**Rail guided transfer cart with its own chain conveyor**

**Who needs it and why**
- Our customers are warehouse integrators. They install the carts in factories and service them with their own fitters.
- The cart runs driverless on floor rails and carries pallets between chain conveyor stations on both sides of an aisle. It replaces forklift trips.

**Performance**
- Payload 1,000 kg, on a double-faced T11 pallet, 1,100 mm square (KS T 1372).
- Travel at 165 m/min, accelerating at 0.5 m/s² laden. Transfer at 13 m/min or more, to either side.
- Emergency stop from full speed, laden, within 4 m.
- If every control fails, the ends of the track must stop a laden cart at full speed with its drive still pushing.
- Two shifts a day.

**What it must fit**
- Station chains: two strands 800 mm apart, tops 730 mm above the floor, ending 640 mm from the track's centre line.
- First site: two fire doors stand 11.5 m apart, and nothing may cross their lines. We need at least 6.5 m of travel there. Later lanes are longer and use the same cart.
- Concrete floor, up to 4 mm out of level. 400 V three-phase at one end of the aisle.
- No higher than 1.8 m, so that people can see across. Empty mass at most 1,100 kg, for the fitters' hoist.

**Environment and safety**
- Indoors, 5 to 40 °C, dusty.
- Electrics to EN 60204-1. The cart stops before it reaches a person, in both directions. Emergency stops at front and rear.

**Service**
- A worn wheel is changed, and every chain tightened, at the track with hand tools.

**Volume, cost and maker**
- 40 carts a year. Build cost €45,000, with the first section of track.
- The maker is a sheet-metal and machine-frame job shop. It has no mill that takes a whole welded frame, and there is no money for press tools.

---

**What the numbers ask for**

I allow 900 kg for the empty cart, so it weighs 1,900 kg laden. Rolling drag at a factor of 0.02 is 1,900 × 9.81 × 0.02 = 370 N. Accelerating at 0.5 m/s² adds 950 N, and the motor's rotor acts like some 150 kg more. The drive must therefore pull about 1,400 N. The hardest load comes at the end of the track, where the moving cart holds ½ × 1,900 × 2.75² = 7.2 kJ.

**Buffers under the cart**

A 500 mm hydraulic buffer is 1,250 mm long with its plunger out. The cart is 2,667 mm long over its station sensors and rear stop button. With a buffer ahead of each end, the fire doors would leave 11,500 − 2,667 − 2,500 = 6,333 mm of travel, which is too little. So the buffers lie between the rails and the cart rides over them. Two posts hang from its cross beams and strike them. Travel becomes 7,400 mm from buffer to buffer, and the whole run, with a buffer pressed in, takes 11.27 m.

A drive still pushing at its 2.79 kN peak adds 1.4 kJ over the stroke, and the rotor about 0.6 kJ. That makes 9.2 kJ against the buffer's 10 kJ. Its 24 kN acts 373 mm below the striker's weld: 9.0 kN m on a 90 × 90 × 6 tube, or about 183 MPa. Strikers and cross beams are therefore S355; the rest of the frame is S235. The strikers' welds are still to be calculated.

**Tyres that grip, rollers that steer**

Flanged steel wheels would guide and carry in one piece. But one axle drives and brakes, and it carries about 870 kg laden. Steel on steel at 0.15 grips with 1.3 kN, which slows 1,900 kg at 0.7 m/s² and needs over 5 m. Urethane tyres at about 0.4 grip with 3.4 kN. They are bought press-on bands, 300 × 80, on turned hubs.

Flat tyres need separate guidance. A pair of 135 mm rollers at each axle grips the left rail only, with 0.5 mm of play a side set by eccentric pins. Rollers on both rails would fight every error in gauge. The outer rollers reach 583.5 mm from the centre line, so the 800 mm gauge nearly fills the width between stations.

The 50 mm C45 axles run in bought pillow blocks. With the pallet centred, the heaviest wheel carries about 5 kN, 120 mm outside its bearing: 600 N m, or 49 MPa. As a pallet rolls on over the end idlers, 545 mm out, a rear wheel briefly carries about 9 kN: 87 MPa. Keyless bushes clamp the hubs, so no keyway weakens the axle there. Each holds 2,150 N m against 209 N m at peak.

**An upright motor and a short chain**

A 4 kW motor through 10:1 gives 21.8 × 10 × 0.93 / 0.15 = 1,350 N, just short of 1,400 N. The 5.5 kW size gives 1,860 N. It stands upright on its gearbox, where it takes about 370 mm of floor, hand release included, instead of its length, and its top is at 1,565 mm.

A hollow-shaft gearbox on the axle would save a chain. But to change it, a fitter would have to strip wheel and bearing from the axle. A foot-mounted unit on the frame lifts off once covers, guard, chain and cables are off and four bolts are out. A duplex 16B chain, 15 to 15 teeth, joins it to the axle. At 279 N m it pulls 4.6 kN, against a breaking load of 106 kN. The price is a guard, a tensioner and some backlash. Encoders on the axles measure position after the chain, so backlash doesn't enter the reading.

The brake is 32 N m: 32 × 10 / 0.15 / 0.93 = 2.29 kN, or 1.2 m/s² laden. A stop takes 3.15 m plus 0.30 m of reaction. The empty cart needs tyre friction of roughly 0.45 for this brake, a little more than the 0.4 I count on, so it may skid; a stronger brake would make that worse.

**Passing the pallet sideways**

Two 12B strands, 800 mm apart, continue the stations' chains at 730 mm. A load of 1,000 kg sliding at 0.2 needs 1,960 N. At the sprocket's 57.9 mm radius that is 113 N m; the 0.75 kW gear motor gives 158 N m at 41 rpm, which is 14.7 m/min. Two motors would need to be kept in step, so one shaft drives both strands. The drive hangs below the middle, which leaves only small idlers at the ends.

At a buffer stop the cart slows at 24 / 1.9 = 12.6 m/s². The pallet then pushes its guide with up to 12.6 kN, less friction on the chains. Gusseted stays of 12 mm plate take about 6 kN each. The 42.4 × 2.6 pipe between them is too weak: 10.6 kN spread over its straight 880 mm gives 0.85 kN m, or 280 MPa, against S235's 235. It must get a 4 mm wall, which brings 200 MPa.

**Power along the aisle**

A battery for two shifts at, say, 1 kW average is 16 kWh. At 100 Wh/kg that is 160 kg, most of the 200 kg left under the mass limit, and money too. A bought four-pole conductor rail beside the left running rail extends with the track. The collector has two shoes on every pole, earth included. Power cables run inside the right side beam and most signal cables inside the left, through grommets.

**A frame that is never machined whole**

At 40 a year, laser cutting, folding, sawing and welding need no tools of their own. The frame is mostly 100 × 100 × 6 tube. Since no mill takes it whole, each bearing pad is drilled and tapped flat and then welded on. Shims level each axle; it is squared, and only then are the pads reamed for dowels. Covers are mostly 2 mm sheet with folded edges. Sliding covers have 1 mm a side, which slotted shims fill at the screws.

The track works the same way. Rails sit on slotted packers, 5 mm as drawn and up to 10 mm, which take up the floor's error. The conductor rail's hangers stand on the same packers and follow the rail.

**Stopping before the end, and before people**

An obstacle sensor at each end looks 5.5 m ahead, beyond the 3.45 m stop. A steel vane 3,650 mm before each buffer tells the safety relay to watch the braking ramp. Another, 190 mm before the buffer, cuts the drives and is 750 mm long, so it covers the whole buffer stroke. Four emergency stops sit on the front, the right front corner, the console and the rear.

**Putting it together and keeping it running**

The track is laid first. The welded frame gets its axles from below, then wheels, gear motor, chain and guards. The conveyor is built aside and bolted on its posts, then come the bulkhead, the wired cabinet and the hood. The hood draws off forward with the motor in place.

For a wheel change the cart is jacked and the housing's outer cheek unbolts, after the encoder and its key on the left. Seven screws free the hub, and the wheel comes off sideways. Screws tension the travel chain and both strands; the short conveyor chain is tensioned by sliding its motor.

**Check against the brief**

- Payload 1,000 kg: drive and axles are calculated for it; to be tested under load, once the load guides have their thicker pipe.
- 165 m/min: met by gearing (175 rpm × π × 0.3 m). On the first site, 7.0 m between the final limits at 0.5 m/s² allows only about 112 m/min; full speed is for longer lanes.
- 0.5 m/s² laden: met, 1,860 N against 1,400 N.
- Transfer 13 m/min: met, 14.7.
- Stop within 4 m: 3.45 m calculated, to be tested.
- End impact: 9.2 of 10 kJ, or 9.9 if the empty cart weighs 1,100 kg, to be tested; the margin is small. Tipping is open: 24 kN at 85 mm height lifts the trailing wheels once the laden centre of gravity is above about 0.77 m. The buyer must still give the load's height; a tall load needs hooks under the rail heads.
- Stations: met. The widest point is 607 mm from the centre line, 33 mm clear.
- Fire doors and travel: met, 11.27 m, and 7.02 m of travel between the final limits.
- Floor error of 4 mm: met with packers up to 9 mm.
- Height: met, 1,565 mm. Mass: about 900 kg estimated of 1,100 allowed, to be weighed; four lifting eyes take the hoist.
- 400 V supply: met. Two-shift duty, dust and temperature: to be tested.
- EN 60204-1 and stopping for people: to be tested. Stops at front and rear: met.
- Wheel and chain service: provided for, to be tried with hand tools.
- 40 a year without press tools or a large mill: met for the steelwork; the guide rollers' moulded treads need a small mould.
- Cost: not costed; it must be added up against €45,000 before release. Bought gear motors, tube, folded sheet and the choice against a battery serve it.

Weak spots I accept, all but the oil: the empty cart may skid when its brake drops in, and on oily rails it will; its position is therefore read on the idle axle, which isn't braked. Oil needs more than that: to stop in the 5.0 m of sensor field left after the reaction and the sensor's 0.2 m setback, a laden cart needs 1,900 × 2.75² / (2 × 5.0) − 370 = 1,070 N of grip, and with less it could hit someone. A start that grips doesn't rule out oil further on, so the manual demands rails free of oil, and the safety relay is set to stop the cart as soon as its axles differ and hold it until rails and tyres are wiped, which costs trips. That hazard needs a brake that doesn't rely on the tyres, or a longer sensor field. A full-speed stop where the oil begins only halfway along must still be tried on oiled rails, laden and empty. A pallet with three runners along the chains would miss them. The section carries flags for one station, and each further station needs its own.

design.py (build123d, millimetres) builds the pieces and their assembly, and ends with product, the parts list, where each made piece names the folder of its shop programs. Its other words: bodies: what moves as one, the first standing still; joins: how the copies of a body hold; joints: a tree, each at 0 in the pose drawn; stops: copies that meet at the end of a range; couples: gears, screws, belts and cables; cables: drawn only; order: each copy with the way it comes from, and how far; show: about six seconds of the product at work; stands: false if it is held, hung or bolted down; mounted: what a wall, door or bench holds; carries: the load of its use; yearly: how many are made in a year; spec: the ratings, loads, sizes and flows of such a product; drives: what moves each axis; tools: tool points with their payload. Part 1 of 6:

FILE: design.py
"""Rail guided transfer cart: a pallet shuttle with a two-strand chain conveyor, on 10.6 m of its track.

x runs across the track, y along it from the cart's front face, z up from the floor.
"""
import math
from functools import cache

from build123d import *


X, Y, Z = Vector(1, 0, 0), Vector(0, 1, 0), Vector(0, 0, 1)
SIDES = (-1, 1)
CLEAR = {3: 3.4, 4: 4.5, 5: 5.5, 6: 6.6, 8: 9, 10: 11, 12: 13.5, 16: 17.5, 20: 22}  # ISO 273, medium
PITCH = {3: 0.5, 4: 0.7, 5: 0.8, 6: 1, 8: 1.25, 10: 1.5, 12: 1.75, 16: 2, 20: 2.5}
CLINCH = {4: (5.4, 7.9, 2), 6: (8.7, 11, 4)}  # self-clinching nuts: hole, body, height
SKIN, SHEET = 2, 3  # covers; brackets and inner walls
SETTING = 3  # slots let a sensor or the collector move this far either way
FIT_GAP, COVER_SHIM = 1, 20  # welded or folded covers slide on with this gap a side; a slotted shim then fills it at each screw
LEAD_IN, SHAFT_EDGE = 1, 0.5

# Track
GAUGE = 800
TRACK_Y = (-4450, 6150)  # this is one section of it
TRACK_L, TRACK_MID = TRACK_Y[1] - TRACK_Y[0], sum(TRACK_Y) / 2
RAIL_H, RAIL_WEB = 95, 16
HEAD_W, HEAD_H = 96, 32
FOOT_W, FOOT_H = 110, 10
BASE_W, BASE_L, BASE_H = 330, 220, 30
BASE_FIRST, BASE_PITCH, BASE_COUNT = -4270, 930, 12
ANCHOR_HOLE, ANCHOR_SEAT, BASE_ANCHOR = 18, 36, (82, 80)  # countersunk M16 anchors beside the rail's foot
PACKER_W, PACKER_L, PACKER_T = 220, 120, 5  # packers up to 10 thick level the rail, and with it the conductor rail and the vanes
RAIL_Z = BASE_H + PACKER_T
RAIL_TOP = RAIL_Z + RAIL_H
CLIP_X, CLIP_HEEL, CLIP_NOSE, CLIP_W, CLIP_H = 74, 22, 32, 50, 22
CLIP_SETTING = 6  # slots in the clips line the rail up by this much either way
CLIP_STEP, CLIP_RELIEF, CLIP_PAD = CLIP_X - FOOT_W / 2, 1, 8
CONDUCTOR_X, CONDUCTOR_W, CONDUCTOR_H = -260, 27, 48  # x of its open face
POLES, POLE_PITCH, POLE_SLOT, POLE_DEPTH, COPPER_T = 4, 12, 7, 16, 3
SPINE, SPINE_NECK, BARB = 12, 4, 0.6  # the hangers grip a square rib on the conductor rail's back, so nothing stands over it
HANGER_T, HANGER_JAW, HANGER_L, HANGER_Y, HANGER_TOE = 4, 2, 30, -43, 16
HANGER_SCREW = CLIP_X - GAUGE / 2 - CONDUCTOR_X
END_CAP_WALL, END_CAP_LAP, FEED_BOX_L = 3, 20, 120
CONDUCTOR_Z = RAIL_Z + 2 + CONDUCTOR_H / 2  # the guide rollers pass 10 over it on any packer
STROKE = (-4100, 3300)  # buffer to buffer
BUFFER_STROKE, BUFFER_KJ, BUFFER_KN = 500, 10, 24  # the laden cart at full speed and still driven brings 9.2 kJ
BUFFER_D, BUFFER_L, BUFFER_Z, BUFFER_FOOT = 90, 720, 85, (180, 70, 20)
PLUNGER_D, PLUNGER_HEAD, PISTON = 45, (70, 30), (60, 40)
BUFFER_FEET, BUFFER_BOLT_X = (55, 665), 68
BUFFER_BOLTS = [(s * BUFFER_BOLT_X, y) for s in SIDES for y in BUFFER_FEET]
STOP_W, STOP_T, STOP_ANCHORS = 200, 25, [(s * 72, y) for s in SIDES for y in (180, 360, 540)]
FLAG_Y, FLAG_STAGGER, FLAG_L, FLAG_H, FLAG_FOOT = -2950, 60, 200, 68, 40
SLOW_DOWN = 3650
OVERTRAVEL = 190  # the final limit's vane cuts the drives this far before each buffer
VANE_W, VANE_GAP, VANE_PACKER = 60, 8, (60, 32)  # a sensor of range 15 is sure of a 45 target up to 12.1 (EN 60947-5-2)
VANE_ANCHOR_H = 25  # its part in the floor is not drawn
SLOW_VANE_L, LIMIT_VANE_L = 350, OVERTRAVEL + BUFFER_STROKE + VANE_W  # the final limit stays covered to the end of the buffer's stroke
LIMIT_SENSOR, LIMIT_SCREWS = (40, 66, 40), [(s * 10, 50) for s in SIDES]

# Running gear
AXLE_Y = (290, 2210)
AXLE_D, WHEEL_D, WHEEL_W, TYRE_BORE, TYRE_GRIP = 50, 300, 80, 200, 0.2
AXLE_Z = RAIL_TOP + WHEEL_D / 2
HUB_L, HUB_DISH, HUB_LIP, HUB_LIP_D = 76, 160, 6, 206
HUB_X, HUB_W = GAUGE / 2 - WHEEL_W / 2 - HUB_LIP, WHEEL_W + HUB_LIP
BUSH_D, BUSH_RING, BUSH_GAP, BUSH_FLANGE, BUSH_CONE, BUSH_SLIT = 80, 30, 5, 13, (53, 57), 2  # locking bush 50 x 80, for a shaft h8 and a bore H8
BUSH_CIRCLE, BUSH_SCREW_COUNT, BUSH_L = 67, 7, BUSH_RING + BUSH_GAP + BUSH_FLANGE
BUSH_Z = HUB_LIP + (WHEEL_W - BUSH_RING) / 2  # it grips under the middle of the tyre
KEYS = {"Encoder key": (14, 9, 36, 5.5), "Axle sprocket key": (14, 9, 56, 5.5), "Shaft key": (10, 8, 70, 5)}  # DIN 6885 A: width, height, length, depth in the shaft
HUB_KEYWAY = {50: (14, 3.8), 35: (10, 3.3)}  # DIN 6885, by bore: width, depth
BLOCK_H, BLOCK_L, BLOCK_W, BLOCK_BOLTS, BLOCK_FOOT, BLOCK_BODY = 57.2, 206, 60, 159, 21, 36  # pillow block UCP210
SHIM_T, DOWEL_D, DOWEL_L, DOWEL_AT = 1, 6, 40, (45, -24)  # each axle is levelled by shims, squared, and then dowelled
INSERTS = {50: (62.5, 19, 32.6, 9, 10), 35: (46.1, 17.5, 25.4, 7, 8)}  # UC210, UC207: ring, short end, long end, grub screw from the end, its thread
GRUB_ANGLES = (210, 330)
SIDE_X = 280
SLEEVE_D, SLEEVE_L = 62, HUB_X - SIDE_X - INSERTS[AXLE_D][2]
HOUSING_W, HOUSING_L, HOUSING_LOW, HOUSING_TOP, HOUSING_CORNER, CHEEK_T = 120, 330, -130, 170, 60, 10
EAR_L, EAR_H, AXLE_SLOT = 450, 85, 72
HOUSING_BOLTS = [(s * 197, z) for s in SIDES for z in (107, 147)]
CHEEK_POST_D, CHEEK_POSTS = 22, [(s * y, z) for s in SIDES for y, z in ((122, 122), (144, -90))]  # the outer cheek unbolts for a wheel change
SCRAPER_SCREWS = [(s * x, z) for x, z in ((22, -58), (37, -114)) for s in SIDES]
SCRAPER_W, SCRAPER_T, SCRAPER_TOP, SCRAPER_GAP = 110, 5, -46, 1
ROLLER_D, ROLLER_W, ROLLER_TREAD, ROLLER_PLAY = 135, 34, 7.5, 0.5
ROLLER_X = HEAD_W / 2 + ROLLER_PLAY + ROLLER_D / 2
ROLLER_Z = RAIL_TOP - ROLLER_W
ROLLER_BOSS, ROLLER_HUB_L, ROLLER_LIP, ROLLER_LIP_D = 70, 40, 3, 46
ROLLER_RIB, ROLLER_RIB_Z = 1.5, (12, 22)  # keys the tread to its hub
BEARING_BORE, BEARING_D, BEARING_W, BEARING_RING = 25, 52, 15, 33.6  # 6205-2RS C3
JOURNAL_D, SEAT_D = BEARING_BORE - 0.015, BEARING_D - 0.02  # g6, N7: the outer ring turns
BORE_CLIP, SHAFT_CLIP = (55, 2.15, 2, 4.7), (23.9, 1.3, 1.2, 3)  # DIN 472 52 and DIN 471 25: groove, its width, ring's thickness and width
ECCENTRIC, PIN_TAIL, PIN_COLLAR, PIN_COLLAR_L, PIN_SHANK, PIN_THREAD_L, TOMMY_HOLE = 1.5, 4, 32, 23, 20, 24, 7
ARM_W, ARM_H, ARM_NOSE = 50, 40, 27
ROLLER_WASHER = (45, 17, 5)  # DIN 6340: it carries the nut's force over the reamed hole
ARM_Z = ROLLER_Z + ROLLER_LIP + 2 * BEARING_W + PIN_COLLAR_L
BRACKET_L, BRACKET_H, BRACKET_T, BRACKET_Z = 160, 74, 10, -101
BRACKET_BOLTS = [(s * 62, z) for s in SIDES for z in (-14, 20)]
ENCODER_D, ENCODER_Z, ENCODER_L, ENCODER_HOLE = 120, (3, 37), 49, 60
HOLLOW_SHAFT_D, TETHER_R, TETHER_W, TETHER_T = 66, 95, 24, 1  # each encoder is keyed on its axle; a slotted spring arm keeps it from turning
CHEEK_X = (GAUGE + HOUSING_W) / 2
AXLE_ENDS = (-CHEEK_X - ENCODER_L, CHEEK_X - 2)  # the left end carries the encoder, the right one fills the hole in its cheek

# Frame
TUBE, WALL, TUBE_R = 100, 6, 12
FRAME_Y = (60, 2440)
PAD_L, PAD_W, PAD_T = 240, 76, 20
SIDE_PAD_L, SIDE_PAD_T = 450, GAUGE / 2 - HOUSING_W / 2 - SIDE_X - TUBE / 2
FRAME_Z = AXLE_Z + BLOCK_H + SHIM_T + PAD_T + TUBE / 2
DECK = FRAME_Z + TUBE / 2
CROSS_Z, CROSS_Y, TIE_Y = DECK + TUBE / 2, (855, 1945), (435, 2380)
FRONT_BEAM_Y, FRONT_BEAM_W = 132, 60
CAP_T, CAP_SCREWS = 8, [(0, s * 22) for s in SIDES]
POST, STRIKER_LOW, VENT_HOLE = 90, 45, 6.5
EYE_X, BOSS, BOSS_T = 520, 60, 20
DUCT_HOLE, DUCT_BORE, DUCT_FRONT, DUCT_MID, DUCT_REAR = 50, 42, 600, 1200, 2350  # the side beams carry the cables
LIMIT_DUCTS = (700, 2100)  # the limit sensors' leads enter the left beam here, clear of the conveyor's aprons
FEED_D, LIMIT_LEAD_D, SCANNER_LEAD_D, CONTROL_LEAD_D = 14, 5, 6, 8  # the cables that P-clips hold
P_CLIPS = {"Cable clip": CONTROL_LEAD_D, "Feed cable clip": FEED_D, "Limit cable clip": LIMIT_LEAD_D, "Scanner cable clip": SCANNER_LEAD_D}
P_CLIP_W, P_CLIP_T, P_CLIP_FOOT, P_CLIP_WALL = 14, 2, 10, 1.5
FEED_CLIP_Y, FEED_CLIP_Z, LIMIT_CLIP_Z = -48, 250, 320  # the clips under the frame keep their cables off the floor and the shafts
LOOP_CLIP_X, TRUNK_CLIP_X, ENCODER_CLIP_Y = (-350, 0, 400), 120, (526, 2400)

# Travel drive
MOTOR_X, MOTOR_Y = 292, AXLE_Y[0]
MOTOR_KW, MOTOR_RPM, TRAVEL_RATIO, EFFICIENCY, OVERLOAD = 5.5, 1750, 10, 0.93, 1.5
BRAKE_TORQUE = 32
BED, BED_T = 236, 25
GEAR_H, GEAR_FOOT, GEAR_W, GEAR_L, GEAR_BOSS, GEAR_BOSS_X, GEAR_WALL = 132, 22, 140, 224, 130, 95, 10
GEAR_BOLTS = [(s * 97, t * 97) for s in SIDES for t in SIDES]
GEAR_Z = DECK + BED_T + GEAR_H
CROWN_D, PINION_D, INPUT_D = 190, 19, 55
GEAR_SEAT, GEAR_SHOULDER, INPUT_BEARING_W, INPUT_BEARING_Z, OUTPUT_BEARING_W, OUTPUT_BEARING_X = 90, 64, 18, (116, 166), 20, 62  # bearings 6011 and 6210
NECK_D, NECK_FROM, FLANGE_D, FLANGE_T, FLANGE_Z, RIB_T = 190, 168, 228, 20, 290, 16  # the flange is the gear motor maker's own
SPIGOT_D, SPIGOT_L, STUD_L, MOTOR_SHAFT, MOTOR_SHAFT_L = 130, 4, 36, 38, 80
STUDS = [(s * 100 / math.sqrt(2), t * 100 / math.sqrt(2)) for s in SIDES for t in SIDES]
MOTOR_Z = GEAR_Z + FLANGE_Z
MOTOR_NECK, MOTOR_CORE, FIN_D, FIN_Z, FINS, FIN_PITCH, FIN_T = 164, 204, 256, (58, 340), 11, 12, 4
SHIELD_D, TIE_ROD_R, MOTOR_EYE_Z = 246, 114, 205
FIN_BOSSES, DRAIN_TURN, DRAIN_Z = [(s * 60, z) for s in SIDES for z in (135, 270)], -150, 42
SHIELD_NOTCH, SHIELD_SLIT, FIN_RUN_OUT, FLANGE_RIB_X, FLANGE_RIB_T = (36, 24, 14), (30, 6), 24, 48, 6
COWL_D, HAT_D, HAT_TOP_D, COWL_Z, HAT_CONE = 267, 262, 204, (367, 525, 660), 28
COWL_SCREWS = (-135, -90, -45, 45, 90, 135)
STATOR_D, AIR_GAP_D, STACK_Z, MOTOR_BEARING = 190, 124, (110, 270), (90, 23)
BRAKE_D, BRAKE_L, BRAKE_DISC, FAN_D, FAN_Z = 148, 64, (115, 11), 230, (455, 510)
RELEASE_TURNS, RELEASE_R, RELEASE_W, RELEASE_Z = (-60, 90), (133, 230), 6, (438, 452)  # the brake's hand release: a stub in front, and its lever behind
TERMINAL_W, TERMINAL_Y, TERMINAL_Z, GLAND_L = 130, 190, (170, 310), 30
MOTOR_GLANDS = ((-38, 20), (0, 30), (38, 20))  # brake, power, encoder: x and size
MOTOR_CABLE_Y = 152
CHAINS = {"16B": (25.4, 15.88, 17.02, 25.45, 8.28, 68, 21.08, 3.1), "12B": (19.05, 12.07, 11.68, 15.62, 5.72, 22.7, 16.13, 1.8)}  # ISO 606: pitch, roller, inner width, inner link, pin, pin length, plate height and thickness
CHAIN_ROWS = {"16B": (-15.94, 15.94), "12B": (0,)}  # ISO 606: duplex and simplex
TRAVEL_SPROCKET = ("16B", 15, 15.8, 133.5, 50, 92, 70)  # chain, teeth, tooth width, tips, bore, hub, length
DRIVE_SPROCKET = ("12B", 19, 11.1, 124.3, 35, 80, 31)
IDLER_SPROCKET = ("12B", 15, 11.1, 100, 26, 52, 12)
TENSIONER_SPROCKET = ("16B", 12, 15.8, 109, 32, 66, 50)
TRAVEL_CHAIN_X = 136
TENSIONER_Y, TENSIONER_Z, TENSIONER_TRAVEL = 228, 425, (-8, 38)  # takes up 3 % of the travel chain's length
TENSIONER_BOLT, TENSIONER_RING_W, TENSIONER_SLEEVE_D, TENSIONER_NUT = 20, 56, 40, (44, 56, 25)
SLIDE_X, SLIDE_Y, SLIDE_LOW, SLIDE_T, SLIDE_LUG_H = 182, (180, 300), 385, 15, 40  # the tensioner's slotted plate
GUARD_X, GUARD_W, GUARD_Y, GUARD_LOW, GUARD_FRONT, GUARD_REAR = 115, 140, (-126, 95), -80, 70, 168
GUARD_BOLTS = [(x, FRAME_Z - AXLE_Z) for x in (-58, -28)]
UPPER_X, UPPER_W, UPPER_H, UPPER_BACK, UPPER_FOOT, UPPER_TONGUE = 41, 131, 255, 180, 40, 100
UPPER_BOLTS = [(-22, y) for y in (128, 162)]

# Chain conveyor
BAY = (750, 2050)
BAY_Y, STRAND_GAP, CHAIN_TOP = sum(BAY) / 2, 800, 730
PAYLOAD, PALLET = 1000, 1100  # kg, mm: a double-faced T11 pallet (KS T 1372), or one whose runners lie across the chains
TRANSFER_KW, TRANSFER_RATIO, STRAND_LINKS, SHORT_LINKS = 0.75, 43, 152, 38
END_X, SHAFT_X, SHAFT_D = 545, -55, 35
CHAIN_PITCH = CHAINS["12B"][0]
IDLER_R = CHAIN_PITCH / 2 / math.sin(math.pi / IDLER_SPROCKET[1])
DRIVE_R = CHAIN_PITCH / 2 / math.sin(math.pi / DRIVE_SPROCKET[1])
END_Z = CHAIN_TOP - CHAINS["12B"][6] / 2 - IDLER_R
SNUB_Z, SNUB_X = END_Z - 2 * IDLER_R, [SHAFT_X + s * (IDLER_R + DRIVE_R) for s in SIDES]
SHAFT_Z = SNUB_Z - ((STRAND_LINKS - 1.5 * IDLER_SPROCKET[1] - DRIVE_SPROCKET[1] / 2) * CHAIN_PITCH / 2 - 2 * END_X + IDLER_R + DRIVE_R)
GEAR_MOTOR_X = SHAFT_X + (SHORT_LINKS - DRIVE_SPROCKET[1]) / 2 * CHAIN_PITCH
SHAFT_ENDS = [s * (STRAND_GAP / 2 + 35) for s in SIDES]
BEAM_GAP, BEAM_END, BEAM_Z, INNER_T, OUTER_T = 90, 595, (600, 708), 15, 6
CHEEK_FACE = (STRAND_GAP - BEAM_GAP) / 2 - INNER_T
DROP_X, INNER_LOW, OUTER_LOW, SHAFT_HOLE = 215, 335, 540, 55
TAKE_UP = (-37, 4)  # travel of the tensioning idler: over two pitches
STRIP_L, STRIP_W, STRIP_T, RIDGE_W, RIDGE_H = 940, 64, 10, 11, 2.9
STRIP_Z = CHAIN_TOP - CHAINS["12B"][6] - 1 - STRIP_T
STRIP_SCREWS = [(x, s * 21) for x in (-420, 0, 420) for s in SIDES]
STRIP_SLOT, TOP_BAR_T = 14, 10
FOOT_L, FOOT_T, POST_CAP_T = 180, 10, 12
FOOT_BOLTS = [(s * 30, t * 73) for s in SIDES for t in SIDES]
IDLER_RING_W, SPACER_D = 18, 30
SPACER_L = (BEAM_GAP - IDLER_RING_W) / 2 - 0.2  # the stack slides in between the painted cheeks; its bolt draws them up
LUG_X, LUG_W, LUG_H, LUG_T = 106, 40, 26, 12  # the jack screws lie outside the cheeks, where a spanner reaches them from above
UNIT, UNIT_BOLTS, UNIT_T, UNIT_HUB, UNIT_H, UNIT_MIDDLE = 117, 92, 15, 90, 33, 19  # flange unit UCF207
UNIT_HOLES = [(s * UNIT_BOLTS / 2, t * UNIT_BOLTS / 2) for s in SIDES for t in SIDES]
GM_FLANGE, GM_FLANGE_T, GM_SPIGOT, GM_GEAR, GM_BODY, GM_COWL, GM_SHAFT_L = 160, 10, 110, (140, 150), (150, 310), (158, 440), 80
GM_PLATE, GM_PLATE_T, GM_TAKE_UP, GM_SHAFT_SLOT = 184, 15, (-3, 11), 45  # the gear motor slides to take up 3 % of the short chain's length
GM_PLATE_BOLTS = [(s * 66, t * 74) for s in SIDES for t in SIDES]
GM_HOLES = [(s * 65 / math.sqrt(2), t * 65 / math.sqrt(2)) for s in SIDES for t in SIDES]
GM_BOX, GM_BOX_H, GM_BOX_AT = 90, 120, 230
APRON_TOP, APRON_TAB, APRON_SCREWS = 566, (32, 618), [(s * 195, z) for s in SIDES for z in (576, 604)]  # its screws lie above the cross beam
EYE_SENSOR, EYE_SENSOR_Z, EYE_SENSOR_X, EYE_SENSOR_SCREWS = (20, 50, 18), 678, (-580, -380, 380, 580), [(0, s * 13) for s in SIDES]
GUIDE_D, GUIDE_WALL, GUIDE_Z, GUIDE_PLAY = 42.4, 2.6, 800, 15
GUIDE_STRAIGHT, GUIDE_FLARE, GUIDE_R, GUIDE_END = 880, 10, 130, 133
GUIDE_Y = PALLET / 2 + GUIDE_PLAY + GUIDE_D / 2
STAY_X, STAY_W, STAY_T, STAY_R, STAY_BOLT_Y, STAY_BOLT_X = 380, 110, 12, 22, 50, 30
GUSSET_T, GUSSET_H, GUSSET_TOE = 10, 200, 70  # each stay bears 6 kN from the pallet when the cart meets a buffer
STAY_BOLTS = [(s * STAY_BOLT_X, BAY_Y - GUIDE_Y + STAY_BOLT_Y - CROSS_Y[0]) for s in SIDES]

# Covers
WIDTH, CORNER_R, HOOD_LOW, HOOD_TOP = 1200, 100, 395, 825
HOOD_H = HOOD_TOP - HOOD_LOW
NOTCH_W, NOTCH_H, NOTCH_R = 126, 63, 6
PANEL_X, PANEL_LOW, PANEL_EDGE, PANEL_LAP, PANEL_ROWS = (-12, 476), 533, 9, 27, (555, 674, 793)
PANEL_SCREWS = [(x, z) for x in (PANEL_X[0] + PANEL_EDGE, PANEL_X[1] - PANEL_EDGE) for z in PANEL_ROWS]
NECK_HOLE, TOP_L, LID_SEAM = 220, 322, 1
BUTTON_Z, BUTTON_X, BUTTON_ANGLE, BUTTON_HOLE, DISC_D, DISC_T = 772, -455, 28, 22.3, 68, 1.5
VENT_AT, VENT_SLOT, VENT_PITCH, VENT_COUNT = (470, 600), (60, 8), (75, 20), (2, 9)
BULKHEAD_FLANGE, HOOD_SCREW_Y, HOOD_SCREW_X, HOOD_SCREW_Z = 48, BAY[0] - 28, (-430, 0, 430), (500, 640, 780)
HOOD_LID_SCREWS = [(x, 307) for x in (-560, -250, -10, 460)]
BULKHEAD_BOLTS = [(s * SIDE_X + t * 20, HOOD_SCREW_Y) for s in SIDES for t in SIDES]
SKIRT_Z, SKIRT_R, SKIRT_RETURN, SKIRT_GAP = (200, 595), 48, 92, 2
CONSOLE_X, CONSOLE_W, CONSOLE_L, CONSOLE_Z, CONSOLE_RUN = -252, 336, 230, (41, 102, 262), 120
SLOPE = math.hypot(CONSOLE_RUN, CONSOLE_Z[2] - CONSOLE_Z[1])
WINDOW, WINDOW_R, RECESS, PLINTH_H = (280, 170), 15, 20, 62
PLINTH_BOLTS = [(s * 135, CONSOLE_L / 2 + t * 80) for s in SIDES for t in SIDES]
CONSOLE_SCREWS, CONSOLE_CABLE = [(y, 51) for y in (50, 180)], (0, 170)
TERMINAL, TERMINAL_AT, TERMINAL_CASE, DISPLAY, DISPLAY_AT = (198, 150, 8), (-31, -1), (170, 122, 40), (126, 34), (0, 14)
TERMINAL_SCREWS = [(s * 92, t * 68) for s in SIDES for t in SIDES]
KEY_AT, CONSOLE_STOP_AT, LEGEND = (110, 24), (110, -56), (38, 52)
LINK, LINK_AT, LINK_BRACKET_X, LINK_BRACKET_W, LINK_BRACKET_H, LINK_BRACKET_T = (50, 60, 80), (-570, 170, 890), -560, 45, 112, 5
LINK_BOLTS, LINK_SCREWS, LINK_CABLE_Y, LINK_CABLE_Z = (-46, -22), (77, 101), 215, 66
LINK_WINDOW, LINK_WINDOW_AT, LINK_LAMP_AT = (26, 38), (-7, 38), (0, 44)
SMALL_HOLE, SMALL_BORE, LEAD_HOLE, LEAD_BORE = 20, 15, 40, 32
STIRRUP_W, STIRRUP_L, STIRRUP_T, STIRRUP_LOW, STIRRUP_BOLT = 140, 50, 4, 320, 94
SCANNER, SCANNER_Y, SCANNER_SCREWS = (112, 70, 60), -12, [(s * 35, 0) for s in SIDES]
LENS_D, LENS_X, LENS_RIM, RATING_PLATE, RATING_PLATE_AT = 20, 20, 3, (64, 30), (120, 375)
GALLOWS_X, GALLOWS_W, GALLOWS_T, GALLOWS_H, LEG_Y, LEG_LOW = 235, 178, 5, 76, (8, 48), 100
GALLOWS_BOLTS = [(s * 55, t * 20) for s in SIDES for t in SIDES]
CARRIER_Z, CARRIER_Y, CARRIER_LIP, CARRIER_END = 139, -130, 40, 70
CARRIER_SCREWS = [(y, 114) for y in (18, 38)]
FORK, FORK_SLOT, FORK_LOW, FORK_X = (44, 25, 84), (24, 36), 44, (177, 225, 273)
FORK_LAMP = (6, 48)
FORK_SCREWS = [(s * 9, 114) for s in SIDES]
FORK_BOX, FORK_BOX_Y, FORK_BOX_SCREWS = (120, 50, 30), -30, [(s * 53, 0) for s in SIDES]  # under the carrier
COLLECTOR_X, COLLECTOR_Y, COLLECTOR_W, COLLECTOR_T, COLLECTOR_BASE = -126, 1550, 120, 6, 20
COLLECTOR_BOLTS, COLLECTOR_SCREWS = [s * 35 for s in SIDES], [s * 40 for s in SIDES]
SPLITTER, SPLITTER_SCREWS, PLUG_D, PLUG_L = (170, 56, 24), [(s * 76, 0) for s in SIDES], 15, 36
SPLITTER_PORTS = [(x, y) for y in (13, -13) for x in (-48, -16, 16, 48)]  # M12 sockets
COUPLER_PORTS = SPLITTER_PORTS[:4]
COUPLER_AT, DECK_SPLITTER = (-150, 690), (-110, 668)
RESISTOR, RESISTOR_AT, RESISTOR_SCREWS = (220, 100, 90), (130, 600), [(s * 65, t * 62) for s in SIDES for t in SIDES]  # under closed sheet, well to the side of the vents

# Cabinet
CABINET_L, CABINET_H, CABINET_RIM, LID_LIP = 446, 384, 30, 27
LID_GASKET, DOOR_GASKET, LID_RISE = (30, 4), (10, 18), 2.8  # foam strips, width and free height; both are squeezed by about 30 %
LID_SCREW_X, LID_SCREW_IN, LIP_SCREW_DOWN = (-475, -195, 195, 475), 17, 15
CABINET_BOLTS = [(s * SIDE_X, y) for s in SIDES for y in (240, 360)]
OPENING_X, OPENING_Z, DOOR_LAP, DOOR_DEPTH = (70, 555), (35, 325), 15, 15
DOOR_W, DOOR_H = OPENING_X[1] - OPENING_X[0] + 2 * DOOR_LAP, OPENING_Z[1] - OPENING_Z[0] + 2 * DOOR_LAP
HINGE_D, HINGE_L, HINGE_PIN, HINGE_LAND, HINGE_Z, DOOR_SWING = 10, 50, 6, 8, 95, 150  # a door opens until its edge meets the wall
LOCK_D, LOCK_FLAT, LOCK_CAM, LOCK_IN, LOCK_SQUARE, CAM_T, LOCK_GRIP = 19, 16, 35, 27, 7, 2, DOOR_DEPTH + SKIN + 0.5
CAM_RAMP = (12, 5)
MOUNT_W, MOUNT_Z, MOUNT_T, STANDOFF_L = 1080, (30, 355), 4, 20
MOUNT_Y, MOUNT_SCREWS = STANDOFF_L + MOUNT_T, [(x, z) for x in (-525, 40, 525) for z in (45, 340)]
WIREWAY, WIREWAY_AT, WIREWAY_T, WIREWAY_SCREWS = (700, 36, 60), (-170, 177), 2, [(x, 0) for x in (-325, 0, 325)]
LOOM_Y, FLOOR_HOLE, FLOOR_BORE, FLOOR_HOLE_AT = 235, 25, 18, (-160, 412)
DIN_L, DIN_X, DIN_Z, DIN_SCREWS = 540, -260, (110, 265), (-230, 0, 230)  # top-hat rail 35 x 7.5, EN 60715
DIN_W, DIN_H = 35, 7.5
DEVICES = {  # width, height, depth; x and rail of each copy
    "Circuit breaker": ((54, 85, 75), [(-490, 1)]),
    "Branch breaker": ((54, 85, 75), [(-485, 0), (-95, 0)]),
    "Safety contactor": ((45, 85, 95), [(-430, 1), (-380, 1)]),
    "Power supply": ((60, 125, 115), [(-315, 1)]),
    "Safety relay": ((90, 100, 115), [(-235, 1)]),
    "Controller": ((170, 100, 75), [(-100, 1)]),
    "Terminal row": ((300, 56, 48), [(-290, 0)]),
}
INVERTERS = {"Travel inverter": ((150, 250, 170), (430, 195)), "Transfer inverter": ((80, 180, 140), (260, 230))}
INVERTER_EAR = 16
BOARD, BOARD_T, BOARD_R, BOARD_AT, SPACER_H, PLUG_ROW = (130, 90), 1.6, 3, (145, 250), 10, 37
BOARD_PLUGS = {"supply": (-45, 1), "safety relay": (-22, 1), "controller": (25, 1), "travel brake": (-42, -1), "transfer brake": (-6, -1), "forks": (40, -1)}  # x and row
EARTH_AT, LUG_RING, LUG_RING_T, LUG_BARREL = (-85, 48), 12, 1, 22
FRAME_EARTH_Y, EARTH_WINDOW, HOOD_EARTH_X, HOOD_EARTH_Y = 165, 60, -340, (240, 350)
EARTH_STUD_L, EARTH_FLANGE, EARTH_NECK, EARTH_WASHER = 12, (7.5, 1), 2, (16, 8.4, 1.6)  # weld stud M6, ISO 13918; the washer spans its flange and lies on bare steel
SIDE_EARTH_Y, SIDE_EARTH_Z, DOOR_EARTH_X, LID_EARTH_AT, STRAP_SAG = (300, 400), 150, 200, (520, 300), 90
BOARD_HOLES = [(s * 60, t * 40) for s in SIDES for t in SIDES]
FAN, FAN_T, FAN_AT, FAN_HOLES = 120, 38, (300, 250), [(s * 52.5, t * 52.5) for s in SIDES for t in SIDES]
FILTER, FILTER_T, FILTER_CUT, FILTER_DEPTH, FILTER_MAT = 150, 5, 125, 22, (118, 10)
FILTER_SEAL, FILTER_GASKET, FILTER_GROOVE = 132, (3, 3), 2
FILTER_SCREWS = [(s * 69, t * 69) for s in SIDES for t in SIDES]
LOUVRE, LOUVRE_PITCH, LOUVRE_COUNT = (112, 5), 10, 11
REAR_BUTTON_Z, SOUNDER_Z, SOUNDER_DEPTH = 315, 230, 36
ISOLATOR, ISOLATOR_AT, ISOLATOR_HOLE = 64, (0, 140), 12
ISOLATOR_SCREWS = [(s * 24, t * 24) for s in SIDES for t in SIDES]

# Fasteners: standard, thread, length
SCREWS = {
    "Clip bolt": ("DIN6921", 12, 50), "Hanger screw": ("DIN6921", 6, 25), "Buffer bolt": ("DIN6921", 16, 40), "Limit sensor screw": ("ISO4762", 5, 50),
    "Cheek bolt": ("DIN6921", 10, 25), "Encoder set screw": ("ISO4026", 5, 8), "Tensioner bolt": ("ISO4017", TENSIONER_BOLT, 120), "Motor plate bolt": ("DIN6921", 10, 30),
    "Housing bolt": ("DIN6921", 10, 25), "Scraper screw": ("ISO7380", 6, 16), "Bearing bolt": ("DIN6921", 16, 40),
    "Bush screw": ("ISO4762", 8, 35), "Block grub screw": ("ISO4026", 10, 8), "Unit grub screw": ("ISO4026", 8, 8),
    "Sprocket set screw": ("ISO4026", 8, 16), "Pin set screw": ("ISO4026", 8, 16), "Bracket bolt": ("DIN6921", 10, 20), "Encoder screw": ("DIN6921", 6, 12),
    "Gear bolt": ("DIN6921", 16, 40), "Guard bolt": ("DIN6921", 6, 12), "Unit bolt": ("DIN6921", 12, 30),
    "Gear motor bolt": ("DIN6921", 8, 20), "Idler bolt": ("ISO4017", 16, 130), "Take-up bolt": ("ISO4017", 16, 200), "Tension screw": ("ISO4017", 10, 100),
    "Strip screw": ("DIN6921", 6, 20), "Apron screw": ("ISO7380", 6, 12), "Foot bolt": ("DIN6921", 10, 20),
    "Stay bolt": ("DIN6921", 10, 25), "Eye sensor screw": ("ISO4762", 4, 30), "Splitter screw": ("ISO4762", 4, 30),
    "Bulkhead bolt": ("DIN6921", 6, 12), "Resistor screw": ("DIN6921", 6, 12), "Cover bolt": ("ISO7380", 8, 16),
    "Hood screw": ("ISO7380", 6, 12), "Panel screw": ("ISO7380", 6, 12), "Plinth screw": ("ISO7380", 6, 12),
    "Console screw": ("ISO7380", 6, 12), "Terminal screw": ("ISO4762", 4, 8), "Link bracket screw": ("ISO7380", 6, 12),
    "Link screw": ("ISO4762", 4, 16), "Stirrup bolt": ("DIN6921", 6, 12), "Scanner screw": ("ISO4762", 4, 12),
    "Gallows bolt": ("DIN6921", 6, 12), "Carrier screw": ("DIN6921", 5, 10), "Fork screw": ("ISO4762", 4, 30),
    "Collector bolt": ("DIN6921", 6, 12), "Collector screw": ("DIN6921", 6, 20), "Cabinet bolt": ("DIN6921", 6, 12),
    "Lid screw": ("ISO7380", 6, 12), "Rail screw": ("ISO4762", 4, 8), "Inverter screw": ("ISO4762", 4, 8),
    "Board screw": ("ISO7045", 3, 6), "Fan screw": ("ISO4762", 4, 45), "Isolator screw": ("ISO4762", 4, 16), "Cam screw": ("DIN6921", 5, 10),
    "Earth screw": ("ISO4762", 6, 10), "Upper guard bolt": ("DIN6921", 6, 12), "Cable clip screw": ("DIN6921", 6, 12),
    "Fork box screw": ("ISO4762", 4, 12), "Mounting plate screw": ("DIN6921", 6, 16), "Filter screw": ("ISO4762", 4, 12),
}
NUTS = {"Roller nut": 16, "Idler nut": 16, "Motor nut": 12, "Tension nut": 10}  # ISO 4032
CLINCH_NUTS = {"Scraper clinch nut": 6, "Bulkhead clinch nut": 6, "Resistor clinch nut": 6, "Splitter clinch nut": 4, "Hood clinch nut": 6, "Top clinch nut": 6, "Plinth clinch nut": 6, "Cabinet clinch nut": 6, "Earth clinch nut": 6,
               "Corner clinch nut": 6, "Filter clinch nut": 4}
FLANGE_HEADS = {5: (8, 5.4, 11.8, 1), 6: (10, 6.6, 14.2, 1.1), 8: (13, 8.1, 18, 1.2), 10: (15, 9.2, 22.3, 1.5), 12: (16, 11.5, 26.6, 1.8), 16: (21, 14.4, 35, 2.4)}  # flats, height, flange, its edge
HEXAGONS = {10: (16, 6.4, 8.4), 12: (18, 7.5, 10.8), 16: (24, 10, 14.8), 20: (30, 12.5, 18)}  # flats, head, nut
ROUND_HEADS = {("ISO7380", 6): (10.5, 3.3, 4), ("ISO7380", 8): (14, 4.4, 5), ("ISO4762", 4): (7, 4, 3), ("ISO4762", 5): (8.5, 5, 4), ("ISO4762", 6): (10, 6, 5), ("ISO4762", 8): (13, 8, 6), ("ISO7045", 3): (5.6, 2.4, 2)}  # diameter, height, key
EYE_BOLTS = {10: (17, 25, 45, 25, 45), 16: (27, 35, 63, 35, 62)}  # DIN 580: shank, collar, ring outside and inside, height


# Features

def at(x=0, y=0, z=0, up=Z, along=None):
    """A place whose own z points along up and whose own x along along."""
    return Location(Plane((x, y, z), x_dir=along or (Y if abs(up.X) > 0.9 else X), z_dir=up))


def block(x, y, z, mode=Mode.ADD):
    """A box between two values of each of x, y and z."""
    with Locations((sum(x) / 2, sum(y) / 2, sum(z) / 2)):
        Box(*(abs(b - a) for a, b in (x, y, z)), mode=mode)


def both(size):
    return (-size / 2, size / 2)


def rods(d, low, high, points=((0, 0),), on=Location(), mode=Mode.ADD):
    """Round bars at the points of a place, from low to high along its z."""
    with Locations(*[on * Pos(x, y, (low + high) / 2) for x, y in points]):
        Cylinder(d / 2, abs(high - low), mode=mode)


def holes(d, points, on=Location(), depth=WALL + 1):
    """Holes that reach depth to either side of a place's plane."""
    rods(d, -depth, depth, points, on, Mode.SUBTRACT)


def slots(d, points, on=Location(), turn=0, depth=WALL + 1, travel=(-SETTING, SETTING)):
    """Holes drawn out for setting, along a place's x or turned from it."""
    with BuildSketch(Plane(on)) as sketch:
        with Locations(*[Pos(x, y) * Rot(0, 0, turn) * Pos(sum(travel) / 2, 0) for x, y in points]):
            SlotCenterToCenter(travel[1] - travel[0], d)
    extrude(sketch.sketch, amount=depth, both=True, mode=Mode.SUBTRACT)


def outline(points, radii, plane=Plane.XY):
    """A polygon with a radius at each corner."""
    radii = radii if isinstance(radii, list) else [radii] * len(points)
    with BuildSketch(plane) as sketch:
        with BuildLine():
            Polyline(*points, close=True)
        make_face()
        for point, radius in zip(points, radii):
            if radius:
                fillet(sketch.vertices().sort_by_distance(point)[0], radius)
    return sketch.sketch


def fold(points, t, r, plane, span):
    """Folded sheet of thickness t, left of the line through points, with inside radius r; it spans a range along the plane's normal."""
    line = [Vector(p) for p in points]
    ways = [(b - a).normalized() for a, b in zip(line, line[1:])]
    pairs = list(zip([ways[0], *ways], [*ways, ways[-1]]))
    left = [p + Z.cross(u + v) * (t / (1 + u.dot(v))) for p, (u, v) in zip(line, pairs)]
    turns = [u.cross(v).Z for u, v in pairs]
    near = [0 if abs(k) < 1e-6 else r + t * (k > 0) for k in turns]
    far = [0 if abs(k) < 1e-6 else r + t * (k < 0) for k in turns]
    extrude(outline(line + left[::-1], near + far[::-1], plane.offset(span[0])), amount=span[1] - span[0], dir=plane.z_dir)


def turned(profile, mode=Mode.ADD):
    """A body of revolution about z from its (radius, z) corners."""
    revolve(outline(profile, 0, Plane.XZ), Axis.Z, mode=mode)


def tube(w, h, length, plane):
    """A length of rectangular hollow section, centred on the plane."""
    with BuildSketch(plane) as section:
        RectangleRounded(w, h, TUBE_R)
        RectangleRounded(w - 2 * WALL, h - 2 * WALL, TUBE_R - WALL, mode=Mode.SUBTRACT)
    extrude(section.sketch, amount=length / 2, both=True)


def plate(w, h, t, r, *patterns):
    """A flat plate on z = 0 with round corners and patterns of holes: (diameter, points)."""
    with BuildPart() as part:
        with BuildSketch():
            RectangleRounded(w, h, r)
            for d, points in patterns:
                with Locations(*points):
                    Circle(d / 2, mode=Mode.SUBTRACT)
        extrude(amount=t)
    return part.part


def packing(w, h, t, d, points):
    """A plate whose slots are open toward +y: it slides in under slackened bolts."""
    add(plate(w, h, t, 5))
    slots(d, points, turn=90, travel=(0, h))


def moved(points, x, y):
    return [(u + x, v + y) for u, v in points]


def clip_eye(d):
    """The middle of a cable in its P-clip, from the foot of the clip's screw hole."""
    return Vector(P_CLIP_FOOT + d / 2, 0, P_CLIP_WALL + d / 2)


# Track

BASE_HOLES = {12: [(s * CLIP_X, 0) for s in SIDES], 6: [(CLIP_X, HANGER_Y)], ANCHOR_HOLE: [(s * BASE_ANCHOR[0], BASE_ANCHOR[1]) for s in SIDES]}


def make_base_plate():
    with BuildPart() as part:
        block(both(BASE_W), both(BASE_L), (0, BASE_H))
        for d, points in BASE_HOLES.items():
            holes(d, points, depth=BASE_H)
        with Locations(*[(x, y, BASE_H) for x, y in BASE_HOLES[ANCHOR_HOLE]]):
            CounterSinkHole(ANCHOR_HOLE / 2, ANCHOR_SEAT / 2, BASE_H, 90)
    return part.part


def make_rail_packer():
    """It carries the rail, its clips and the conductor rail's hanger."""
    with BuildPart() as part:
        packing(PACKER_W, PACKER_L, PACKER_T, CLEAR[12], BASE_HOLES[12])
        slots(CLEAR[6], BASE_HOLES[12], turn=90, travel=(HANGER_Y, 0))
    return part.part


def make_end_stop():
    """A sole plate on the floor; it carries a buffer that points along -y."""
    with BuildPart() as part:
        block(both(STOP_W), (0, BUFFER_L), (0, STOP_T))
        holes(16, BUFFER_BOLTS, depth=STOP_T)
        holes(ANCHOR_HOLE, STOP_ANCHORS, depth=STOP_T)
    return part.part


def vane_anchors(length):
    return [(-VANE_W / 2 - 0.6 * FLAG_FOOT, s * 0.3 * length) for s in SIDES]


def vane(length):
    """It stands on packers, levelled from the rail's top; its own top lies under a limit sensor's path, x = 0."""
    half, under = VANE_W / 2, STRIKER_LOW - VANE_GAP - PACKER_T - SHEET
    with BuildPart() as part:
        fold([(-half - FLAG_FOOT, 0), (-half, 0), (-half, under), (half, under)], SHEET, SHEET, Plane.XZ, both(length))
        holes(CLEAR[8], vane_anchors(length))
    return part.part


def make_limit_vane():
    return vane(LIMIT_VANE_L)


def make_slowdown_vane():
    return vane(SLOW_VANE_L)


def make_vane_packer():
    with BuildPart() as part:
        packing(*VANE_PACKER, PACKER_T, CLEAR[8], [(0, 0)])
    return part.part


def make_station_flag():
    with BuildPart() as part:
        fold([(-SHEET / 2, FLAG_H), (-SHEET / 2, 0), (FLAG_FOOT, 0)], SHEET, SHEET, Plane.XZ, both(FLAG_L))
        holes(CLEAR[8], [(0.6 * FLAG_FOOT, s * FLAG_L / 3) for s in SIDES])
    return part.part


# Frame

FRAME_MID = sum(FRAME_Y) / 2
CROSS_L = WIDTH - 2 * SKIN - 2 * CAP_T
FRONT_BEAM_L = CROSS_L - 2 * FIT_GAP
POST_L = BEAM_Z[0] - FOOT_T - POST_CAP_T - DECK


def side_beam(side):
    top, inner, outer = at(0, -FRAME_MID, TUBE / 2), *[at(s * side * TUBE / 2, -FRAME_MID, 0, X) for s in SIDES]
    with BuildPart() as part:
        tube(TUBE, TUBE, FRAME_Y[1] - FRAME_Y[0], Plane.XZ)
        holes(DUCT_HOLE, [(0, DUCT_FRONT), (0, DUCT_REAR)], top)
        holes(DUCT_HOLE, [(DUCT_MID, 0)], inner)
        holes(6, [(x - side * SIDE_X, y) for x, y in BULKHEAD_BOLTS + moved(CABINET_BOLTS, 0, BAY[1]) if x * side > 0], top)
        holes(CLEAR[10], [p for y in AXLE_Y for p in moved(HOUSING_BOLTS, y, AXLE_Z - FRAME_Z)], outer)  # room for the bolts' tips
        if side < 0:
            holes(6, [(0, COLLECTOR_Y + y) for y in COLLECTOR_BOLTS] + [(0, ENCODER_CLIP_Y[1])], at(0, -FRAME_MID, -TUBE / 2))
            holes(6, [(0, y) for y in (*HOOD_EARTH_Y, ENCODER_CLIP_Y[0], BAY[1] + FRAME_EARTH_Y)], top)
            holes(DUCT_HOLE, [(y, 0) for y in LIMIT_DUCTS], inner)
    return part.part


def make_left_side_beam():
    return side_beam(-1)


def make_right_side_beam():
    return side_beam(1)


def make_cross_beam():
    """Drawn for the front of the load bay; the rear one is turned round."""
    top = at(0, 0, TUBE / 2)
    with BuildPart() as part:
        tube(TUBE, TUBE, CROSS_L, Plane.YZ)
        holes(CLEAR[10], [p for s in SIDES for p in moved(STAY_BOLTS, s * STAY_X, 0)], top)  # room for the bolts' tips
        holes(CLEAR[16], [(s * EYE_X, 0) for s in SIDES], top)
    return part.part


def make_front_beam():
    with BuildPart() as part:
        tube(FRONT_BEAM_W, TUBE, FRONT_BEAM_L, Plane.YZ)
        holes(6, moved(GALLOWS_BOLTS, GALLOWS_X, 0), at(0, -FRONT_BEAM_W / 2, 0, -Y))
        holes(6, [(s * STIRRUP_BOLT, 0) for s in SIDES], at(z=-TUBE / 2))
        holes(6, [(x, 0) for x in (*LOOP_CLIP_X, TRUNK_CLIP_X)], at(z=TUBE / 2))
    return part.part


def make_tie_beam():
    with BuildPart() as part:
        tube(TUBE, TUBE, 2 * SIDE_X - TUBE, Plane.YZ)
        holes(6, moved(GUARD_BOLTS, GUARD_X, AXLE_Z - FRAME_Z), at(0, -TUBE / 2, 0, -Y))
        holes(6, moved(UPPER_BOLTS, UPPER_X, MOTOR_Y - TIE_Y[0]), at(z=TUBE / 2))
        holes(6, [(s * STIRRUP_BOLT, 0) for s in SIDES], at(z=-TUBE / 2))
    return part.part


def upright(length):
    tube(POST, POST, length, Plane.XY)
    holes(VENT_HOLE, [(0, 0)], at(0, POST / 2, 0, Y))  # vent for welding


def make_conveyor_post():
    with BuildPart() as part:
        upright(POST_L)
    return part.part


STRIKER_L = DECK - STRIKER_LOW
LIMIT_SEATS = [at(0, POST / 2, -STRIKER_L / 2, Y, -X), at(-POST / 2, 0, -STRIKER_L / 2, -X, -Y)]
LIMIT_CLIP_SCREW = (-clip_eye(LIMIT_LEAD_D).X, LIMIT_CLIP_Z - STRIKER_LOW)


def make_striker():
    """The buffer meets its -y face; the front one carries a limit sensor on its back, the rear one on its side."""
    with BuildPart() as part:
        upright(STRIKER_L)
        for seat in LIMIT_SEATS:
            holes(5, LIMIT_SCREWS, seat)
            holes(6, [LIMIT_CLIP_SCREW], seat)
    return part.part


def make_post_cap():
    return plate(TUBE, FOOT_L, POST_CAP_T, 8, (10, FOOT_BOLTS))


def make_beam_cap():
    return plate(TUBE, TUBE, CAP_T, TUBE_R, (8, CAP_SCREWS))


def make_front_beam_cap():
    return plate(FRONT_BEAM_W, TUBE, CAP_T, TUBE_R, (8, CAP_SCREWS))


BLOCK_HOLES = [(s * BLOCK_BOLTS / 2, 0) for s in SIDES]


def make_bearing_pad():
    return plate(PAD_L, PAD_W, PAD_T, 10, (16, BLOCK_HOLES), (DOWEL_D, [DOWEL_AT]))


def make_bearing_shim():
    with BuildPart() as part:
        packing(BLOCK_L, PAD_W, SHIM_T, CLEAR[16], BLOCK_HOLES)
        holes(2 * DOWEL_D, [DOWEL_AT])
    return part.part


def make_side_pad():
    return plate(SIDE_PAD_L, PAD_W, SIDE_PAD_T, 8, (10, moved(HOUSING_BOLTS, 0, AXLE_Z - FRAME_Z)))


def make_stay_pad():
    return plate(STAY_W, PAD_W, POST_CAP_T, 8, (10, STAY_BOLTS))


def make_lifting_boss():
    return plate(BOSS, BOSS, BOSS_T, 10, (16, [(0, 0)]))


def make_gear_bed():
    return plate(BED, BED, BED_T, 15, (16, GEAR_BOLTS))


def make_tensioner_plate():
    """Hangs under the gear bed; the origin is the tensioner's axis with a new chain."""
    (front, rear), low, top = [y - TENSIONER_Y for y in SLIDE_Y], SLIDE_LOW - TENSIONER_Z, DECK - TENSIONER_Z
    with BuildPart() as part:
        extrude(outline([(front, low), (rear, low), (rear, top), (front, top)], [10, 10, 0, 0]), amount=SLIDE_T, dir=Z)
        slots(CLEAR[TENSIONER_BOLT], [(0, 0)], depth=SLIDE_T, travel=TENSIONER_TRAVEL)
    return part.part


SLIDE_LUG_W = SIDE_X - TUBE / 2 - SLIDE_X - SLIDE_T
SLIDE_JACK = [((TENSIONER_NUT[2] - SLIDE_LUG_W) / 2, 0)]

def make_tensioner_lug():
    """Ties the tensioner's plate to the side beam, and carries the screw that pushes its nut."""
    return plate(SLIDE_LUG_W, SLIDE_LUG_H, LUG_T, 2, (10, SLIDE_JACK))


def make_tensioner_nut():
    return plate(*TENSIONER_NUT, 4, (TENSIONER_BOLT, [(0, 0)]))


# Running gear

def sprocket_middle(size):
    """From the chain's middle to the middle of the hub."""
    return CHAIN_ROWS[size[0]][0] + (size[6] - size[2]) / 2


IDLE_AXLE_KEYS = [("Encoder key", -CHEEK_X - (ENCODER_Z[0] + ENCODER_L) / 2)]
DRIVE_AXLE_KEYS = [*IDLE_AXLE_KEYS, ("Axle sprocket key", TRAVEL_CHAIN_X - sprocket_middle(TRAVEL_SPROCKET))]
SHORT_CHAIN_Y = STRAND_GAP / 2 - DRIVE_SPROCKET[6]
SHAFT_KEYS = [("Shaft key", s * (STRAND_GAP - DRIVE_SPROCKET[2]) / 2) for s in SIDES]  # the rear one drives two sprockets


def keyed_shaft(d, ends, keys):
    """Ground bar h7 along x, its keyways on top."""
    with BuildPart() as part:
        rods(d, *ends, on=at(up=X))
        chamfer(part.edges().filter_by(GeomType.CIRCLE), SHAFT_EDGE)
        for name, x in keys:
            w, _, length, depth = KEYS[name]
            with BuildSketch(Plane.XY.offset(d / 2)):
                with Locations((x, 0)):
                    SlotOverall(length + 0.2, w)
            extrude(amount=-depth, mode=Mode.SUBTRACT)
    return part.part


def make_drive_axle():
    return keyed_shaft(AXLE_D, AXLE_ENDS, DRIVE_AXLE_KEYS)


def make_idle_axle():
    return keyed_shaft(AXLE_D, AXLE_ENDS, IDLE_AXLE_KEYS)


SLEEVE_BORE, SPACER_BORE = AXLE_D + 0.3, 16.5
HUB_R, ROLLER_HUB_R = (TYRE_BORE + TYRE_GRIP) / 2, ROLLER_D / 2 - ROLLER_TREAD
WHEEL_HUB_OUTSIDE = [(HUB_R - LEAD_IN, HUB_W), (HUB_R, HUB_W - 3 * LEAD_IN), (HUB_R, HUB_LIP), (HUB_LIP_D / 2, HUB_LIP), (HUB_LIP_D / 2, 0)]
WHEEL_HUB_INSIDE = [(HUB_DISH / 2 + LEAD_IN, HUB_W), (HUB_DISH / 2, HUB_W - LEAD_IN), (HUB_DISH / 2, HUB_L), (BUSH_D / 2 + LEAD_IN, HUB_L), (BUSH_D / 2, HUB_L - LEAD_IN),
                    (BUSH_D / 2, BUSH_Z), (SLEEVE_BORE / 2, BUSH_Z), (SLEEVE_BORE / 2, LEAD_IN), (SLEEVE_BORE / 2 + LEAD_IN, 0)]  # bore 80 H8


def make_wheel_hub():
    with BuildPart() as part:
        turned(WHEEL_HUB_OUTSIDE + WHEEL_HUB_INSIDE[::-1])
    return part.part


def tread(inside, outside, width, edge):
    """A urethane tyre with bevelled edges."""
    with BuildPart() as part:
        turned([(inside, 0), (outside - edge, 0), (outside, edge), (outside, width - edge), (outside - edge, width), (inside, width)])
    return part.part


def make_roller_tread():
    with BuildPart() as part:
        add(tread(ROLLER_HUB_R, ROLLER_D / 2, ROLLER_W, 2))
        rods(2 * (ROLLER_HUB_R + ROLLER_RIB), *ROLLER_RIB_Z, mode=Mode.SUBTRACT)
    return part.part


def sleeve(d, bore, length):
    with BuildPart() as part:
        rods(d, 0, length)
        holes(bore, [(0, 0)], depth=length)
        chamfer(part.edges().filter_by(GeomType.CIRCLE), LEAD_IN / 2)
    return part.part


def make_axle_sleeve():
    return sleeve(SLEEVE_D, SLEEVE_BORE, SLEEVE_L)


def housing_line(inset=0):
    """The wheel housing seen along the axle, from its rear foot over the top to its front foot."""
    half, top, corner = HOUSING_L / 2 - inset, HOUSING_TOP - inset, HOUSING_CORNER - inset * (2 - math.sqrt(2))
    return [(half, HOUSING_LOW), (half, top - corner), (half - corner, top), (corner - half, top), (-half, top - corner), (-half, HOUSING_LOW)]


BRACKET_HOLES = moved(BRACKET_BOLTS, 0, BRACKET_Z)


def make_inner_cheek():
    half, ear, low = HOUSING_L / 2, EAR_L / 2, HOUSING_TOP - EAR_H
    right = [(AXLE_SLOT / 2, HOUSING_LOW), (half, HOUSING_LOW), (half, low), (ear, low), (ear, HOUSING_TOP)]
    with BuildPart() as part:
        points = [(AXLE_SLOT / 2, AXLE_SLOT / 2), *right, *[(-u, v) for u, v in right[::-1]], (-AXLE_SLOT / 2, AXLE_SLOT / 2)]
        extrude(outline(points, [30, 5, 0, 10, 10, 10, 10, 10, 10, 0, 5, 30]), amount=CHEEK_T, dir=Z)
        holes(CLEAR[10], HOUSING_BOLTS, depth=CHEEK_T)
        holes(10, BRACKET_HOLES, depth=CHEEK_T)
    return part.part


def make_outer_cheek():
    with BuildPart() as part:
        extrude(outline(housing_line(SHEET + FIT_GAP), SHEET), amount=CHEEK_T, dir=Z)
        holes(10, BRACKET_HOLES, depth=CHEEK_T)
        holes(CLEAR[10], CHEEK_POSTS, depth=CHEEK_T)
        holes(ENCODER_HOLE, [(0, 0)], depth=CHEEK_T)
        holes(6, [(0, TETHER_R)], depth=CHEEK_T)
    return part.part


def make_cheek_post():
    length = HOUSING_W - 2 * CHEEK_T
    with BuildPart() as part:
        rods(CHEEK_POST_D, 0, length)
        holes(10, [(0, 0)], at(z=length), 24)
    return part.part


def make_wheel_guard():
    with BuildPart() as part:
        fold(housing_line(), SHEET, SHEET, Plane.YZ, (CHEEK_T - HOUSING_W / 2, HOUSING_W / 2))
        holes(CLINCH[6][0], SCRAPER_SCREWS, at(up=-Y), HOUSING_L)
    return part.part


def scraper_plate(low, t):
    with BuildPart() as part:
        with BuildSketch():
            with Locations((0, (SCRAPER_TOP + low) / 2)):
                RectangleRounded(SCRAPER_W, SCRAPER_TOP - low, 3)
        extrude(amount=t)
        holes(CLEAR[6], SCRAPER_SCREWS)
    return part.part


def make_rail_scraper():
    return scraper_plate(SCRAPER_GAP - WHEEL_D / 2, SCRAPER_T)


def make_scraper_holder():
    return scraper_plate(HOUSING_LOW, SHEET)


def make_roller_plate():
    return plate(BRACKET_L, BRACKET_H, BRACKET_T, 8, (CLEAR[10], BRACKET_BOLTS))


ARM_ROOT = ROLLER_X - HOUSING_W / 2 - BRACKET_T


def make_roller_arm():
    with BuildPart() as part:
        block((-ARM_ROOT, ARM_NOSE), both(ARM_W), (0, ARM_H))
        holes(PIN_SHANK, [(0, 0)], depth=ARM_H)
        rods(8, 0, ARM_NOSE, on=at(0, 0, ARM_H / 2, X), mode=Mode.SUBTRACT)  # a set screw keeps the pin's setting
    return part.part


BEARING_TOP = ROLLER_LIP + 2 * BEARING_W
ROLLER_HUB_OUTSIDE = [(ROLLER_BOSS / 2 - LEAD_IN, ROLLER_HUB_L), (ROLLER_BOSS / 2, ROLLER_HUB_L - LEAD_IN), (ROLLER_BOSS / 2, ROLLER_W), (ROLLER_HUB_R, ROLLER_W),
                      (ROLLER_HUB_R, ROLLER_RIB_Z[1]), *[(ROLLER_HUB_R + ROLLER_RIB, z) for z in ROLLER_RIB_Z[::-1]], (ROLLER_HUB_R, ROLLER_RIB_Z[0]), (ROLLER_HUB_R, 0)]
